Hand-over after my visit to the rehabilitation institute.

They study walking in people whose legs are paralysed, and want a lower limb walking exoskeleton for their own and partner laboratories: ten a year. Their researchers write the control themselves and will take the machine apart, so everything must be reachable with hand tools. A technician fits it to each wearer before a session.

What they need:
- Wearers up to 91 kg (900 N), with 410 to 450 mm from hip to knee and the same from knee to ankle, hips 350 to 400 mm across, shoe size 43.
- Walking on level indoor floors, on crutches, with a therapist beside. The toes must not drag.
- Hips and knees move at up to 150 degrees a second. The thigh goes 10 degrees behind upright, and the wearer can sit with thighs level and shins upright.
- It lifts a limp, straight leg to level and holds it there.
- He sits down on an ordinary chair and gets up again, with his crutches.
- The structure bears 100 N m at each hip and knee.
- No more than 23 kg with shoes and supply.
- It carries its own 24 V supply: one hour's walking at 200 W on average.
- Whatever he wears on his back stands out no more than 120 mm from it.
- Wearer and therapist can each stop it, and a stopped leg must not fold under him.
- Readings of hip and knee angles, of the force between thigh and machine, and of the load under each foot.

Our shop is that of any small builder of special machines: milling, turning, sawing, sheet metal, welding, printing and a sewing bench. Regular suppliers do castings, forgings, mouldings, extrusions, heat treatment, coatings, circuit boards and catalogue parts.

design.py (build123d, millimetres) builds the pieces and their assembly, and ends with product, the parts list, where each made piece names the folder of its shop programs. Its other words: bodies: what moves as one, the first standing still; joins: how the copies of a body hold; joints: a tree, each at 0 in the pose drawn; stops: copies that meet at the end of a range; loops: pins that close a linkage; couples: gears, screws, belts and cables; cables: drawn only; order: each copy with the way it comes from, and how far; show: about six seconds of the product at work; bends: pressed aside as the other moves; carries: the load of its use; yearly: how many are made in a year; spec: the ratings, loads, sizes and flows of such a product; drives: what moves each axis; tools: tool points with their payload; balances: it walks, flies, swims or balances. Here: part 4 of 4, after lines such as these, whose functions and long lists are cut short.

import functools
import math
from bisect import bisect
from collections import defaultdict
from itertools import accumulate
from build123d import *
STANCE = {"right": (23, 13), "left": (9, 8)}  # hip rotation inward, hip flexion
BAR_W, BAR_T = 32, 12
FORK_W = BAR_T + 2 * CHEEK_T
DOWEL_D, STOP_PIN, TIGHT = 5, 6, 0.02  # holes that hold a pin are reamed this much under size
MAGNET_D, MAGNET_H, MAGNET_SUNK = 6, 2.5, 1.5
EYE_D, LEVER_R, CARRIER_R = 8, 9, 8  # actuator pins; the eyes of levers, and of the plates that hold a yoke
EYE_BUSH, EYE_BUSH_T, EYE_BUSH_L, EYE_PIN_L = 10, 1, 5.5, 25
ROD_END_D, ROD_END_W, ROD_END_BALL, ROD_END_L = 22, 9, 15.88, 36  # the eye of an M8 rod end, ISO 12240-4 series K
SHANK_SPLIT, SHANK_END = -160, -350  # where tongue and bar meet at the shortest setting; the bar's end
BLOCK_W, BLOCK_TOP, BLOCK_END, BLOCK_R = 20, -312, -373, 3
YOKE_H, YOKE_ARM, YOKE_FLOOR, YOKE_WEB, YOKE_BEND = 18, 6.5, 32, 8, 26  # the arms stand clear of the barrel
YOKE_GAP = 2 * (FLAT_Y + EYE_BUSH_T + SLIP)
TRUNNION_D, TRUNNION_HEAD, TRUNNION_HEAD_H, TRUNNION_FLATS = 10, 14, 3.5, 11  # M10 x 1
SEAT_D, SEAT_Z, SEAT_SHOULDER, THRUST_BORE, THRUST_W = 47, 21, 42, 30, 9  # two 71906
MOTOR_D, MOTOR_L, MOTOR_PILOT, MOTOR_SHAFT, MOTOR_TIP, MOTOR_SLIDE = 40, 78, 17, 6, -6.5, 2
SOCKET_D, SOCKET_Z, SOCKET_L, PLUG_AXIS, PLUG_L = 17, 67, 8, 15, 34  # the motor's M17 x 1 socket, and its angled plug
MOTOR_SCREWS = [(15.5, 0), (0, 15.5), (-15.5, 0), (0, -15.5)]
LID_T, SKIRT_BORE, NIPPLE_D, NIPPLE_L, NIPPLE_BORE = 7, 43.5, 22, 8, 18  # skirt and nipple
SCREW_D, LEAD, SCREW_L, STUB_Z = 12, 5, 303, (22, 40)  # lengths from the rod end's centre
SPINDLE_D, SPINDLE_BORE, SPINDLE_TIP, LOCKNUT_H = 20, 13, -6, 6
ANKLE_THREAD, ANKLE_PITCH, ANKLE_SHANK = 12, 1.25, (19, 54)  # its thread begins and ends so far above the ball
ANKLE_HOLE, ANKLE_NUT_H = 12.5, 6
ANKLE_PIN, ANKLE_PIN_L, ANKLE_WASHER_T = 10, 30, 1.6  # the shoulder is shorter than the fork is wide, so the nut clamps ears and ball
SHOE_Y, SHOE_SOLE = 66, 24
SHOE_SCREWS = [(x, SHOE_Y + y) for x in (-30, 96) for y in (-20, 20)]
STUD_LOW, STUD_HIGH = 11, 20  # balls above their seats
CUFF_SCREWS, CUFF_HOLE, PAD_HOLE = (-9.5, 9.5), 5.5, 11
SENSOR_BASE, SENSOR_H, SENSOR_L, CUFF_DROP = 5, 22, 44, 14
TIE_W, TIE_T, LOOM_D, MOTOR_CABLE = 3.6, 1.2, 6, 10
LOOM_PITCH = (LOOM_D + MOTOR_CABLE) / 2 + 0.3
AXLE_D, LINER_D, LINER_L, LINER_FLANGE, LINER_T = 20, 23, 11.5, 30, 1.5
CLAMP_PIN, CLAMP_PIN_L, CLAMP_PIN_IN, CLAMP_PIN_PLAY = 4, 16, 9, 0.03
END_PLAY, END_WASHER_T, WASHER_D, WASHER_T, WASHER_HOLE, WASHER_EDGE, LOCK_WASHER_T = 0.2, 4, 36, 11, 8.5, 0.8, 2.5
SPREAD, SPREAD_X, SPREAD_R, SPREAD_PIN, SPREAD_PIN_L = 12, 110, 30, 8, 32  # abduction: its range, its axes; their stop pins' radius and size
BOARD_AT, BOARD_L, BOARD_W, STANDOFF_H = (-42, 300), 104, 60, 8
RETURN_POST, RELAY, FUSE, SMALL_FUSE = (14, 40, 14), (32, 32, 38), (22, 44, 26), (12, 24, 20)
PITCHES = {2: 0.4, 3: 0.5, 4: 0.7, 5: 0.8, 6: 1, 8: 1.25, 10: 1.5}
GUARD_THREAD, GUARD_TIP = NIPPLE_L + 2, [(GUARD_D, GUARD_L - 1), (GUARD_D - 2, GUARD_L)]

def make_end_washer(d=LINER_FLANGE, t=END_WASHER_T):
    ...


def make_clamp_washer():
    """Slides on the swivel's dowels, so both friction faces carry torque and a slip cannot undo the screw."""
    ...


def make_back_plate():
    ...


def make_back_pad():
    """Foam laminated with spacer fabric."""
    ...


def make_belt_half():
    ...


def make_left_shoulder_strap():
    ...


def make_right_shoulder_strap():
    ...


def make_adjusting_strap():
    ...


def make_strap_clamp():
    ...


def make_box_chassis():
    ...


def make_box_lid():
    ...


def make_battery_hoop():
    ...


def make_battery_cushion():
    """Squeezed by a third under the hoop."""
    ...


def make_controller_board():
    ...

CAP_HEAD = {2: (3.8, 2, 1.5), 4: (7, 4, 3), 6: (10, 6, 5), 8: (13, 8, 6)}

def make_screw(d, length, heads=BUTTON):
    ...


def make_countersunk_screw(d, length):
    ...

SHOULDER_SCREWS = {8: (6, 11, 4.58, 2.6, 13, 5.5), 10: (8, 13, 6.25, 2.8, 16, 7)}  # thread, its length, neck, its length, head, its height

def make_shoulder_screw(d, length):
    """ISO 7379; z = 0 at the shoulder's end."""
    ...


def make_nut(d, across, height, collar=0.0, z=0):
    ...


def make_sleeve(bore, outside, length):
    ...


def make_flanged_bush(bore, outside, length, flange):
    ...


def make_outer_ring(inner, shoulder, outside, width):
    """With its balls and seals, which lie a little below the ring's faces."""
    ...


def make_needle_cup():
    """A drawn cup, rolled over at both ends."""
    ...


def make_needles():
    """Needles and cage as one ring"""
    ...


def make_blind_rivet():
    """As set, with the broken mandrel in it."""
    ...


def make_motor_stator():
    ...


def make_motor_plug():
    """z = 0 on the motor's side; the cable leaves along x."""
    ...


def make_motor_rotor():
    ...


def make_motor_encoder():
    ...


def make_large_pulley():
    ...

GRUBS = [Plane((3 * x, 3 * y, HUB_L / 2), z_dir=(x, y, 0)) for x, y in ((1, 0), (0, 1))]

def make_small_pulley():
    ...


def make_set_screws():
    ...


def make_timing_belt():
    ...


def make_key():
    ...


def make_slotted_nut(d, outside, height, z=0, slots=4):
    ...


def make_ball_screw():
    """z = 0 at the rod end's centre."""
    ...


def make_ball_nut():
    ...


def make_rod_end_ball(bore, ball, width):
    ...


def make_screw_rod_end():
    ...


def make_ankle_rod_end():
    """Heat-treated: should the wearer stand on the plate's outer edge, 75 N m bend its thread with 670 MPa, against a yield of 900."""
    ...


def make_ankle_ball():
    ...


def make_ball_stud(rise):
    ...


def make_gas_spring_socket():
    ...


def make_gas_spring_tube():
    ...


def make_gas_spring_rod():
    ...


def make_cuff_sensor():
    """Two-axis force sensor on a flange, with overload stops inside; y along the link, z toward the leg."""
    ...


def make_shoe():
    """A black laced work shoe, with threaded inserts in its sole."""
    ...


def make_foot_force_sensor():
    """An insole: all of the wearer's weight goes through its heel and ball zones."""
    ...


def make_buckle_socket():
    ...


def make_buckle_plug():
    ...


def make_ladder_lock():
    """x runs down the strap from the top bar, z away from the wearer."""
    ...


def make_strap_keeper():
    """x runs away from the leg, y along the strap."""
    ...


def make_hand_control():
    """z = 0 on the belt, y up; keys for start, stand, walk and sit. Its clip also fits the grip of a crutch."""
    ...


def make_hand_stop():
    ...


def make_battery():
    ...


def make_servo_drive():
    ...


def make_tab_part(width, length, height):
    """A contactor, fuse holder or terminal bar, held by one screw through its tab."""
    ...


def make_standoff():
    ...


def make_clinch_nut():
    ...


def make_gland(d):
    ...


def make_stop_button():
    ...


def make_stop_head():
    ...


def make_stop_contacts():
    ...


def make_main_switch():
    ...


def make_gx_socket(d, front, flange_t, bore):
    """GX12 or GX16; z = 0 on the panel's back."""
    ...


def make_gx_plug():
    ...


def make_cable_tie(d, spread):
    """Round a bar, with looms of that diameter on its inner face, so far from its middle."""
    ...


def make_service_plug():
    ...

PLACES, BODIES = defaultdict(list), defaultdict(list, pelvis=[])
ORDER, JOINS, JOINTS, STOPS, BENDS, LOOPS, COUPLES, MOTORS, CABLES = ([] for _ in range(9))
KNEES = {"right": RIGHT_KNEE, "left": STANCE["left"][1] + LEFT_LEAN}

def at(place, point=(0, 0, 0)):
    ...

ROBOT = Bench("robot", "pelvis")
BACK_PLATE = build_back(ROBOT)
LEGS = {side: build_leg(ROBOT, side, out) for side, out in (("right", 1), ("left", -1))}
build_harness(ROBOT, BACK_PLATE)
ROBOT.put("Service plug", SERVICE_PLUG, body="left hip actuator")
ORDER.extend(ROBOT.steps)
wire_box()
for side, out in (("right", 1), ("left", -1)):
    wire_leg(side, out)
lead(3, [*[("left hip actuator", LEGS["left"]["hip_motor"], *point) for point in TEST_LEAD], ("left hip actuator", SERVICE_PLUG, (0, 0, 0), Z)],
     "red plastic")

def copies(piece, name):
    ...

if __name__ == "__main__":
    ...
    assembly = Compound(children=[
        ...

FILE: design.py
        *copies(make_end_washer(), "End washer"),  # End washer
        *copies(make_clamp_washer(), "Clamp washer"),  # Clamp washer
        *copies(make_back_plate(), "Back plate"),  # Back plate
        *copies(make_back_pad(), "Back pad"),  # Back pad
        *copies(make_belt_half(), "Belt half"),  # Belt half
        *copies(make_left_shoulder_strap(), "Left shoulder strap"),  # Left shoulder strap
        *copies(make_right_shoulder_strap(), "Right shoulder strap"),  # Right shoulder strap
        *copies(make_adjusting_strap(), "Adjusting strap"),  # Adjusting strap
        *copies(make_strap_clamp(), "Strap clamp"),  # Strap clamp
        *copies(make_box_chassis(), "Box chassis"),  # Box chassis
        *copies(make_box_lid(), "Box lid"),  # Box lid
        *copies(make_battery_hoop(), "Battery hoop"),  # Battery hoop
        *copies(make_battery_cushion(), "Battery cushion"),  # Battery cushion
        *copies(make_controller_board(), "Controller board"),  # Controller board
        *copies(make_screw(3, 4), "Screw M3x4"),  # Screw M3x4
        *copies(make_screw(3, 5), "Screw M3x5"),  # Screw M3x5
        *copies(make_screw(3, 6), "Screw M3x6"),  # Screw M3x6
        *copies(make_screw(3, 10), "Screw M3x10"),  # Screw M3x10
        *copies(make_screw(3, 12), "Screw M3x12"),  # Screw M3x12
        *copies(make_screw(3, 20), "Screw M3x20"),  # Screw M3x20
        *copies(make_screw(4, 8), "Screw M4x8"),  # Screw M4x8
        *copies(make_screw(4, 12), "Screw M4x12"),  # Screw M4x12
        *copies(make_screw(5, 10), "Screw M5x10"),  # Screw M5x10
        *copies(make_screw(5, 12), "Screw M5x12"),  # Screw M5x12
        *copies(make_screw(5, 14), "Screw M5x14"),  # Screw M5x14
        *copies(make_screw(6, 20), "Screw M6x20"),  # Screw M6x20
        *copies(make_screw(6, 30), "Screw M6x30"),  # Screw M6x30
        *copies(make_screw(6, 40), "Screw M6x40"),  # Screw M6x40
        *copies(make_screw(6, 45), "Screw M6x45"),  # Screw M6x45
        *copies(make_screw(2, 5, CAP_HEAD), "Cap screw M2x5"),  # Cap screw M2x5
        *copies(make_screw(4, 16, CAP_HEAD), "Cap screw M4x16"),  # Cap screw M4x16
        *copies(make_screw(6, 20, CAP_HEAD), "Cap screw M6x20"),  # Cap screw M6x20
        *copies(make_screw(8, 20, CAP_HEAD), "Cap screw M8x20"),  # Cap screw M8x20
        *copies(make_screw(8, 30, CAP_HEAD), "Cap screw M8x30"),  # Cap screw M8x30
        *copies(make_countersunk_screw(8, 16), "Countersunk screw M8x16"),  # Countersunk screw M8x16
        *copies(make_shoulder_screw(EYE_D, EYE_PIN_L), "Shoulder screw 8x25"),  # Shoulder screw 8x25
        *copies(make_shoulder_screw(ANKLE_PIN, ANKLE_PIN_L), "Shoulder screw 10x30"),  # Shoulder screw 10x30
        *copies(make_nut(6, 10, 5.2, 7), "Locknut M6"),  # Locknut M6
        *copies(make_nut(8, 13, 6.8, 9.2), "Locknut M8"),  # Locknut M8
        *copies(make_nut(8, 13, 4), "Jam nut M8"),  # Jam nut M8
        *copies(make_nut(ANKLE_THREAD, 18, ANKLE_NUT_H), "Jam nut M12x1.25"),  # Jam nut M12x1.25
        *copies(make_sleeve(8.4, 16, ANKLE_WASHER_T), "Washer M8"),  # Washer M8
        *copies(make_sleeve(5.3, 15, 1), "Large washer M5"),  # Large washer M5
        *copies(make_sleeve(8.7, 13.5, LOCK_WASHER_T), "Lock washer M8"),  # Lock washer M8
        *copies(make_sleeve(6.2, 12, BAR_T), "Knee spacer"),  # Knee spacer
        *copies(make_blind_rivet(), "Blind rivet"),  # Blind rivet
        *copies(make_sleeve(0, DOWEL_D, FORK_W), "Dowel 5x28"),  # Dowel 5x28
        *copies(make_sleeve(0, STOP_PIN, 20), "Stop pin 6x20"),  # Stop pin 6x20
        *copies(make_sleeve(0, STOP_PIN, FORK_W), "Stop pin 6x28"),  # Stop pin 6x28
        *copies(make_sleeve(0, SPREAD_PIN, SPREAD_PIN_L), "Stop pin 8x32"),  # Stop pin 8x32
        *copies(make_sleeve(0, CLAMP_PIN, CLAMP_PIN_L), "Clamp pin 4x16"),  # Clamp pin 4x16
        *copies(make_flanged_bush(EYE_D, EYE_BUSH, EYE_BUSH_L, 15), "Eye bush"),  # Eye bush
        *copies(make_flanged_bush(AXLE_D, LINER_D, LINER_L, LINER_FLANGE), "Flanged bush"),  # Flanged bush
        *copies(make_needles(), "Joint bearing inner ring"),  # Joint bearing inner ring
        *copies(make_needle_cup(), "Joint bearing outer ring"),  # Joint bearing outer ring
        *copies(make_sleeve(THRUST_BORE, 35.5, THRUST_W), "Thrust bearing inner ring"),  # Thrust bearing inner ring
        *copies(make_outer_ring(35.5, 41.5, SEAT_D, THRUST_W), "Thrust bearing outer ring"),  # Thrust bearing outer ring
        *copies(make_sleeve(0, MAGNET_D, MAGNET_H), "Encoder magnet"),  # Encoder magnet
        *copies(make_motor_stator(), "Motor stator"),  # Motor stator
        *copies(make_motor_rotor(), "Motor rotor"),  # Motor rotor
        *copies(make_motor_encoder(), "Motor encoder"),  # Motor encoder
        *copies(make_motor_plug(), "Motor plug"),  # Motor plug
        *copies(make_large_pulley(), "Large pulley"),  # Large pulley
        *copies(make_small_pulley(), "Small pulley"),  # Small pulley
        *copies(make_set_screws(), "Small pulley set screws"),  # Small pulley set screws
        *copies(make_timing_belt(), "Timing belt"),  # Timing belt
        *copies(make_key(), "Key"),  # Key
        *copies(make_slotted_nut(SPINDLE_D, 32, LOCKNUT_H), "Spindle locknut"),  # Spindle locknut
        *copies(make_ball_screw(), "Ball screw"),  # Ball screw
        *copies(make_ball_nut(), "Ball nut"),  # Ball nut
        *copies(make_screw_rod_end(), "Rod end body"),  # Rod end body
        *copies(make_rod_end_ball(EYE_D, ROD_END_BALL, BAR_T), "Rod end ball"),  # Rod end ball
        *copies(make_ankle_rod_end(), "Ankle rod end body"),  # Ankle rod end body
        *copies(make_ankle_ball(), "Ankle rod end ball"),  # Ankle rod end ball
        *copies(make_gas_spring_tube(), "Gas spring tube"),  # Gas spring tube
        *copies(make_gas_spring_socket(), "Gas spring socket"),  # Gas spring socket
        *copies(make_gas_spring_rod(), "Gas spring rod"),  # Gas spring rod
        *copies(make_ball_stud(STUD_LOW), "Gas spring short stud"),  # Gas spring short stud
        *copies(make_ball_stud(STUD_HIGH), "Gas spring long stud"),  # Gas spring long stud
        *copies(make_cuff_sensor(), "Cuff sensor"),  # Cuff sensor
        *copies(make_foot_force_sensor(), "Foot force sensor"),  # Foot force sensor
        *copies(make_shoe(), "Shoe"),  # Shoe
        *copies(make_buckle_socket(), "Buckle socket"),  # Buckle socket
        *copies(make_buckle_plug(), "Buckle plug"),  # Buckle plug
        *copies(make_ladder_lock(), "Ladder lock"),  # Ladder lock
        *copies(make_strap_keeper(), "Strap keeper"),  # Strap keeper
        *copies(make_hand_control(), "Hand control"),  # Hand control
        *copies(make_hand_stop(), "Hand stop button"),  # Hand stop button
        *copies(make_battery(), "Battery"),  # Battery
        *copies(make_servo_drive(), "Servo drive"),  # Servo drive
        *copies(make_tab_part(*RELAY), "Contactor"),  # Contactor
        *copies(make_tab_part(*FUSE), "Fuse holder"),  # Fuse holder
        *copies(make_tab_part(*SMALL_FUSE), "Small fuse holder"),  # Small fuse holder
        *copies(make_tab_part(*RETURN_POST), "Return post"),  # Return post
        *copies(make_standoff(), "Standoff"),  # Standoff
        *copies(make_clinch_nut(), "Clinch nut M3"),  # Clinch nut M3
        *copies(make_gland(12), "Cable gland"),  # Cable gland
        *copies(make_nut(12, 15, 2.8), "Gland nut"),  # Gland nut
        *copies(make_gland(16), "Motor cable gland"),  # Motor cable gland
        *copies(make_nut(16, 19, 2.8), "Motor gland nut"),  # Motor gland nut
        *copies(make_nut(12, 15, 2.5), "Panel nut"),  # Panel nut
        *copies(make_stop_button(), "Stop button"),  # Stop button
        *copies(make_stop_head(), "Stop button head"),  # Stop button head
        *copies(make_slotted_nut(22, 29, 6, -8, 12), "Stop button nut"),  # Stop button nut
        *copies(make_stop_contacts(), "Stop button contacts"),  # Stop button contacts
        *copies(make_main_switch(), "Main switch"),  # Main switch
        *copies(make_gx_socket(12, 9.5, 2, 9.6), "Charge socket"),  # Charge socket
        *copies(make_nut(12, 14, 2, z=2), "Charge socket nut"),  # Charge socket nut
        *copies(make_gx_socket(16, 11.5, 2.5, 13.2), "Loom socket"),  # Loom socket
        *copies(make_nut(16, 18, 2, z=2), "Loom socket nut"),  # Loom socket nut
        *copies(make_gx_plug(), "Loom plug"),  # Loom plug
        *copies(make_cable_tie(LOOM_D, LOOM_D + 1), "Cable tie"),  # Cable tie
        *copies(make_cable_tie(MOTOR_CABLE, LOOM_PITCH), "Long cable tie"),  # Long cable tie
        *copies(make_service_plug(), "Service plug"),  # Service plug
    ])


def made(material, finish, *names, **words):
    return {name: {"folder": name.lower().replace(" ", "_"), "material": material, "finish": finish, **words} for name in names}


def bought(sold_as, material, finish, grams, *threads, **words):
    return {"bought": sold_as, "material": material, "finish": finish, "grams": grams, **({"threads": list(threads)} if threads else {}), **words}


def thread(male, d, start, end, pitch=None, point=(0, 0)):
    return {"male": male, "d": d, "pitch": pitch or PITCHES[d], "from": [*point, start], "to": [*point, end]}


def grub_threads(male, length):
    return [{**thread(male, 3, 0, 0), "from": plane.origin, "to": plane.offset(length).origin} for plane in GRUBS]


def shoulder_screw(d, length, grams):
    size, tail, _, neck, *_ = SHOULDER_SCREWS[d]
    return bought(f"shoulder screw {d} x {length}, M{size}, ISO 7379, 12.9, zinc flake", "alloy steel 12.9", "zinc steel", grams,
                  thread(True, size, -neck, -tail))


MOTOR = "brushless servo motor 40 mm, 24 V 200 W, 0.32 N m at 6000 rpm, with Hall sensors, 0.8 N m power-off brake with hand release, and 500-line encoder"
NEEDLE_BEARING = "drawn cup needle bearing HK2010, 20 x 26 x 10, 8.2 kN static"
HAND_CONTROL = "hand control with belt clip, 5 V, CAN: four keys, charge lamps, buzzer and latching stop button with 2 NC"
BALL_SCREW = "ball screw and nut 12 x 5, thread 263 long, ends machined, 6 kN"
THRUST_BEARING = "sealed angular contact ball bearing 71906, 30 x 47 x 9"
SMALL_PULLEY = "timing pulley HTD 3M, 20 teeth, 9 mm belt, bore 6"
ROD_END = "female rod end M8, right-hand, bore 8, 10 kN"
ANKLE_ROD_END = "high-misalignment rod end, male M12x1.25, right-hand, bore 10, ball 20 wide, 22 degrees, heat-treated 42CrMo4, 40 kN"
GAS_SPRING = "gas traction spring 8/18, stroke 70, 305 long when drawn out, pulls 60 N, ball sockets, one short and one long stud"
BUCKLE = "side-release buckle 38 mm, adjustable at both ends, acetal, black"
STOP_BUTTON = "emergency stop button 22 mm, 40 mm head, twist release, 2 NC"
CHARGE_SOCKET = "GX aviation connector, 12 mm panel socket, 2 pins, 125 V, 5 A"
LOOM_SOCKET = "GX aviation connector, 16 mm panel socket, 8 pins, 125 V, 5 A"
LINED = "mild steel strip with sintered bronze and PTFE lining"
ALUMINIUM = "clear anodised aluminium"

PIECES = {
    **made("aluminium 6061-T6", ALUMINIUM, "Actuator case", "Belt cover", "Bush holder", "Hip carrier", "Magnet holder", "Encoder cap",
           "Bearing ring", "Spring post", "Spine tube"),
    **made("aluminium 6061-T6", ALUMINIUM, "Ankle block",
           threads=[{**thread(False, ANKLE_THREAD, 0, 0, ANKLE_PITCH), "from": [0, BLOCK_END, 0], "to": [0, SHANK_END, 0]}]),
    **made("aluminium 7075-T6", ALUMINIUM, "Yoke",
           threads=[thread(False, TRUNNION_D, s * YOKE_GAP / 2, s * (YOKE_GAP / 2 + YOKE_ARM), 1) for s in (-1, 1)]),
    **made("aluminium 6061-T6", ALUMINIUM, "Barrel lid", threads=[thread(True, NIPPLE_D, LID_T + 2, LID_T + NIPPLE_L, 1)]),
    **made("aluminium 6061-T6", ALUMINIUM, "Screw guard", threads=[thread(False, NIPPLE_D, 0, GUARD_THREAD, 1)]),
    **made("aluminium 7075-T6", ALUMINIUM, "Nut spindle", "Thigh bar", "Shank tongue", "Hip cheek", "Thigh cheek", "Hip swivel", "Knee lever",
           "Splice plate", "Shank bar", "Ankle fork", "Foot plate", "Abduction hub", "Hip arm", "Hip head",
           "Back bar", "End washer", "Clamp washer", "Back plate"),
    **made("aluminium 7075-T6", "black paint", "Thigh shell", "Shin shell"),
    **made("aluminium 5052-H32", ALUMINIUM, "Strap clamp", "Box chassis", "Box lid", "Battery hoop"),
    **made("alloy steel 42CrMo4", "blackened steel", "Abduction axle", "Right ankle stop", "Left ankle stop"),
    **made("stainless steel 303", "stainless steel", "Trunnion screw", threads=[thread(True, TRUNNION_D, -1.5, 0.1 - YOKE_ARM, 1)]),
    **made("case-hardening steel 16MnCr5", "ground steel", "Joint pin", "Pin collar"),
    **made("acetal (POM)", "white plastic", "Guide bush", "Thrust washer", "Eye washer"),
    **made("phenolic laminate", "#6b4423 plastic", "Friction washer"),
    **made("rubber NBR", "black rubber", "Buffer ring", "Ankle buffer", "Rubber sole"),
    **made("foam", "black fabric", "Thigh pad", "Shin pad", "Hip pad", "Back pad", "Battery cushion"),
    **made("fabric", "black fabric", "Thigh strap", "Shin strap", "Belt half", "Left shoulder strap", "Right shoulder strap", "Adjusting strap"),
    **made("FR4", "green plastic", "Encoder board", "Controller board"),
    **{name: {"bought": "ISO7380 " + name.split()[-1], "finish": "stainless steel"} for name in PLACES if name.startswith("Screw M")},
    **{name: {"bought": "ISO4762 " + name.split()[-1]} for name in PLACES if name.startswith("Cap screw")},
    **{name: {"bought": "ISO7040 " + name.split()[-1], "finish": "stainless steel"} for name in PLACES if name.startswith("Locknut")},
    **{name: {"bought": "ISO4035 " + name.split()[-1], "finish": "stainless steel"} for name in PLACES if name.startswith("Jam nut")},
    **{name: {"bought": "ISO2338 " + name.split()[-1]} for name in PLACES if name.startswith("Dowel")},
    "Countersunk screw M8x16": {"bought": "ISO10642 M8x16"},
    "Shoulder screw 8x25": shoulder_screw(EYE_D, EYE_PIN_L, 17),
    "Shoulder screw 10x30": shoulder_screw(ANKLE_PIN, ANKLE_PIN_L, 33),
    "Washer M8": {"bought": "ISO7089 M8", "finish": "stainless steel"},
    "Knee spacer": bought("aluminium round spacer M6 x 12, plain, outside 12", "aluminium", "aluminium", 2.7),
    "Blind rivet": bought("steel blind rivet 4 x 10, dome, zinc steel, grip 4.5 to 6.5", "zinc steel", "zinc steel", 1.5, set=True),
    "Stop pin 6x28": bought("hardened dowel pin 6 m6 x 28, steel, ISO 8734", "hardened steel, 60 HRC", "ground steel", 6.2),
    "Stop pin 6x20": bought("hardened dowel pin 6 m6 x 20, steel, ISO 8734", "hardened steel, 60 HRC", "ground steel", 4.4),
    "Stop pin 8x32": bought("hardened dowel pin 8 m6 x 32, steel, ISO 8734", "hardened steel, 60 HRC", "ground steel", 12.6),
    "Clamp pin 4x16": bought("hardened dowel pin 4 m6 x 16, steel, ISO 8734", "hardened steel, 60 HRC", "ground steel", 1.6),
    "Large washer M5": bought("large or penny washer ISO7093 M5, 15 x 1, zinc steel", "zinc steel", "zinc steel", 1.2),
    "Lock washer M8": bought("wedge lock washer pair M8, 8.7 x 13.5 x 2.5", "hardened steel", "zinc steel", 1.5),
    "Eye bush": bought("flanged composite bush 8 x 10 x 5.5, flange 15", LINED, "tin-plated steel", 1.9),
    "Flanged bush": bought("flanged composite bush 20 x 23 x 11.5, flange 30", LINED, "tin-plated steel", 12),
    "Joint bearing inner ring": bought(NEEDLE_BEARING, "bearing steel 100Cr6 needles in a steel cage", "bright steel", 5.3),
    "Joint bearing outer ring": bought(NEEDLE_BEARING, "case-hardened sheet steel", "bright steel", 6.7),
    "Thrust bearing inner ring": bought(THRUST_BEARING, "bearing steel", "bright steel", 18),
    "Thrust bearing outer ring": bought(THRUST_BEARING, "bearing steel", "bright steel", 31),
    "Encoder magnet": {"bought": "MAGNET 6x2.5"},
    "Motor stator": bought(MOTOR, "steel", "grey steel", 400, *[thread(False, 3, 0, 7, point=p) for p in MOTOR_SCREWS],
                           {**thread(True, SOCKET_D, 0, 0, 1), "from": [MOTOR_D / 2 + 1, 0, SOCKET_Z], "to": [MOTOR_D / 2 + SOCKET_L, 0, SOCKET_Z]}),
    "Motor rotor": bought(MOTOR, "steel", "bright steel", 100),
    "Motor encoder": bought(MOTOR, "pa6", "black plastic", 25),
    "Motor plug": bought("angled hybrid motor plug M17, 4 power contacts of 20 A and 12 for signals, 10 mm cable", "pa66", "black plastic", 25,
                         thread(False, SOCKET_D, 1, SOCKET_L, 1)),
    "Large pulley": bought("timing pulley HTD 3M, 40 teeth, 9 mm belt, bore 20, keyway 6", "aluminium 6061", "aluminium", 38),
    "Small pulley": bought(SMALL_PULLEY, "aluminium 6061", "aluminium", 10.6, *grub_threads(False, 4)),
    "Small pulley set screws": bought(SMALL_PULLEY, "steel 45H", "black steel", 0.27, *grub_threads(True, 2.7)),
    "Timing belt": bought("timing belt round-tooth 3 mm, 9 wide, endless, 225 long, 75 teeth", "rubber", "black rubber", 4.4, flexible=True),
    "Key": bought("low parallel key DIN 6885-3 A 6 x 4 x 14, steel C45", "steel C45", "bright steel", 2.4),
    "Spindle locknut": bought("slotted bearing locknut KM4, M20 x 1", "steel", "bright steel", 19, thread(False, SPINDLE_D, 0, LOCKNUT_H, 1)),
    "Ball screw": bought(BALL_SCREW, "bearing steel", "bright steel", 219, thread(True, 8, *STUB_Z), thread(False, 5, SCREW_L, SCREW_L - 11)),
    "Ball nut": bought(BALL_SCREW, "bearing steel", "grey steel", 120),
    "Rod end body": bought(ROD_END, "zinc steel", "zinc steel", 32.7, thread(False, 8, -ROD_END_L, 16 - ROD_END_L)),
    "Rod end ball": bought(ROD_END, "bearing steel", "chrome", 10),
    "Ankle rod end body": bought(ANKLE_ROD_END, "alloy steel 42CrMo4", "zinc steel", 72,
                                 thread(True, ANKLE_THREAD, -ANKLE_SHANK[1], -ANKLE_SHANK[0], ANKLE_PITCH)),
    "Ankle rod end ball": bought(ANKLE_ROD_END, "bearing steel", "chrome", 32),
    "Gas spring tube": bought(GAS_SPRING, "mild steel S235", "black paint", 70),
    "Gas spring socket": bought(GAS_SPRING, "zinc steel, with an aluminium ferrule", "zinc steel", 26),
    "Gas spring rod": bought(GAS_SPRING, "steel C35", "chrome", 68),
    "Gas spring short stud": bought(GAS_SPRING, "zinc steel", "zinc steel", 9, thread(True, 6, 0, -11)),
    "Gas spring long stud": bought(GAS_SPRING, "zinc steel", "zinc steel", 15, thread(True, 6, 0, -11)),
    "Cuff sensor": bought("two-axis force sensor 1 kN, 60 N m, flanged, with overload stops and amplifier, 5 V", "aluminium", "#eadfc0 paint", 80,
                          *[thread(False, 5, SENSOR_BASE + SENSOR_H, SENSOR_BASE + SENSOR_H - 10, point=(x, -CUFF_DROP)) for x in CUFF_SCREWS]),
    "Foot force sensor": bought("self-adhesive force-sensing insole, size 43, heel and ball zones of 1 kN, with amplifier in its lead, 5 V", "foam and polyester film",
                                "grey plastic", 15, flexible=True),
    "Shoe": bought("laced work shoe, size 43, with four M5 inserts in its sole", "leather", "black plastic", 420,
                   *[thread(False, 5, 0, 11, point=(x, y - SHOE_Y)) for x, y in SHOE_SCREWS]),
    "Buckle socket": bought(BUCKLE, "pom", "black plastic", 9),
    "Buckle plug": bought(BUCKLE, "pom", "black plastic", 9),
    "Ladder lock": bought("ladder lock for 38 mm webbing, acetal, black", "pom", "black plastic", 6),
    "Strap keeper": bought("keeper loop for 50 mm webbing, acetal, black", "pom", "black plastic", 2.5),
    "Hand control": bought(HAND_CONTROL, "abs", "black plastic", 55),
    "Hand stop button": bought(HAND_CONTROL, "pa6", "red plastic", 4),  # drawn released, without its 3 of travel
    "Battery": bought("lithium battery pack 7S2P 21700, 24 V 10 Ah, 60 A, 120 A peak, with protection board, thermistor, plugs and a one-way charge port",
                      "lithium cells", "blue plastic", 1150),
    "Servo drive": bought("brushless servo drive 24 V, 12 A, 25 A peak, CAN, with enable input, brake output and regeneration clamp", "aluminium",
                          "black paint", 85),
    "Contactor": bought("contactor relay 24 V coil, 100 A, with precharge resistor", "pa6", "black plastic", 80),
    "Fuse holder": bought("fuse holder with 50 A MIDI fuse", "pa6", "black plastic", 35),
    "Small fuse holder": bought("fuse holder with 2 A mini blade fuse", "pa6", "black plastic", 6),
    "Return post": bought("terminal bar 100 A, four studs", "pa6", "black plastic", 20),
    "Standoff": bought("male-female hexagon standoff M3 x 8 + 4, 5.5 across flats, brass", "brass", "brass", 1.7, thread(True, 3, 0, -4),
                       thread(False, 3, STANDOFF_H, STANDOFF_H - 6)),
    "Clinch nut M3": {"bought": "CLINCH M3"},
    "Cable gland": {"bought": "GLAND M12", "finish": "black plastic"},
    "Gland nut": bought("hex lock nut M12x1.5, 15 across flats, 2.8 high", "brass", "nickel", 2.3, thread(False, 12, 0, 2.8, 1.5)),
    "Motor cable gland": {"bought": "GLAND M16", "finish": "black plastic"},
    "Motor gland nut": bought("hex lock nut M16x1.5, 19 across flats, 2.8 high", "brass", "nickel", 2.9, thread(False, 16, 0, 2.8, 1.5)),
    "Panel nut": bought("hex lock nut M12x1, 15 across flats, 2.5 high", "brass", "nickel", 1.9, thread(False, 12, 0, 2.5, 1)),
    "Stop button": bought(STOP_BUTTON, "pa6", "black plastic", 14, thread(True, 22, -0.5, -13, 1.5)),
    "Stop button head": bought(STOP_BUTTON, "pa6", "red plastic", 14),  # drawn released, without its 5 of travel
    "Stop button nut": bought(STOP_BUTTON, "pa6", "grey plastic", 4, thread(False, 22, -2, -8, 1.5)),
    "Stop button contacts": bought(STOP_BUTTON, "pa6", "grey plastic", 28),
    "Main switch": bought("toggle switch 24 V 10 A, bush M12", "pa6", "black plastic", 20, thread(True, 12, 0, 9, 1)),
    "Cable tie": bought("cable tie 3.6 x 140, nylon, 180 N", "pa66", "black plastic", 0.7, flexible=True),
    "Long cable tie": bought("cable tie 3.6 x 200, nylon, 180 N", "pa66", "black plastic", 0.8, flexible=True),
    "Service plug": bought("capped cable plug, 4 poles, for an encoder's test lead", "pa6", "#2a5fd0 plastic", 12),
    "Charge socket": bought(CHARGE_SOCKET, "zinc", "nickel", 6, thread(True, 12, 0, 9.5, 1)),
    "Charge socket nut": bought(CHARGE_SOCKET, "brass", "nickel", 1, thread(False, 12, 2, 4, 1)),
    "Loom socket": bought(LOOM_SOCKET, "zinc", "nickel", 11.7, thread(True, 16, 0, 11.5, 1)),
    "Loom socket nut": bought(LOOM_SOCKET, "brass", "nickel", 1.4, thread(False, 16, 2, 4, 1)),
    "Loom plug": bought("GX aviation plug GX16-8, 8 contacts, 7 mm cable, 200 V, 5 A", "zinc", "nickel", 23.7, thread(False, 16, 3.5, 10.5, 1)),
}


def pose(hips, knees, ankles=(0, 0), spreads=(0, 0), twist=0):
    """Joint values for angles (right, left) that are measured from standing straight."""
    move = {}
    for side, hip, knee, ankle, spread in zip(STANCE, hips, knees, ankles, spreads):
        turned_in, flex = STANCE[side]
        move |= {f"{side} abduction": spread, f"{side} rotation": twist - turned_in, f"{side} hip": hip - flex, f"{side} knee": knee - KNEES[side],
                 f"{side} ankle.turn": ankle - LEGS[side]["pitch"], f"{side} ankle.tilt": LEGS[side]["yaw"]}
    return move


STAND = ((12, 14), (24, 28), (12, 14))
SWING = ((55, 6), (75, 20), (10, 14), (6, 0))  # the right leg swings through
STRIKE = ((28, -8), (12, 12), (-4, 14))  # and its heel comes down
STRIDE = [STAND, SWING, STRIKE, *[[pair[::-1] for pair in angles] for angles in (SWING, STRIKE)], SWING]

# A 91 kg wearer's thigh, shank and foot: the copy that carries each, its link, its centre of mass, and kilograms
LIMBS = [("Thigh shell", "thigh", (-180, 100), 9.1), ("Shin shell", "shank", (-180, 75), 4.2), ("Shoe", "foot", (-40, SHOE_Y), 1.3)]
PAYLOAD = [{"on": f"{piece}-{k}", "at": at(LEGS[side][link], (0, y, -out * inboard)), "payload_kg": kg}
           for k, side, out in ((1, "right", 1), (2, "left", -1)) for piece, link, (y, inboard), kg in LIMBS]
JOINT_LOAD = 100  # N m that the frame must bear at a hip or knee: 0.9 for each kilogram of wearer and machine

product = {
    "name": "Lower limb walking exoskeleton",
    "yearly": 10,
    "pieces": PIECES,
    "bodies": dict(BODIES),
    # Screws in the legs' tapped holes, guards, set screws, spindle locknuts and trunnion screws also take threadlocker
    "joins": JOINS,
    "joints": JOINTS,
    "stops": STOPS,
    "bends": BENDS,
    "loops": LOOPS,
    "couples": COUPLES,
    "drives": MOTORS,
    "cables": CABLES,
    "order": ORDER,
    "tools": PAYLOAD,  # the rated torque swings them in walking; a straight leg held level takes the peak torque, or the brake
    "balances": True,  # with its wearer, who leans on crutches
    "carries": [{"on": ["Shoe-1", "Shoe-2"], "newtons": 900}],  # the wearer
    "show": [*[{"move": pose(*angles, twist=5), "seconds": 0.9} for angles in STRIDE],
             {"move": dict.fromkeys(pose((0, 0), (0, 0)), 0), "seconds": 0.9}],
    "spec": {"grams": 18000, "volts": 24, "watts": 200, "run_hours": 1,
             "loads": [{"joint": drive["joint"], "newton_metres": JOINT_LOAD} for drive in MOTORS]},
}
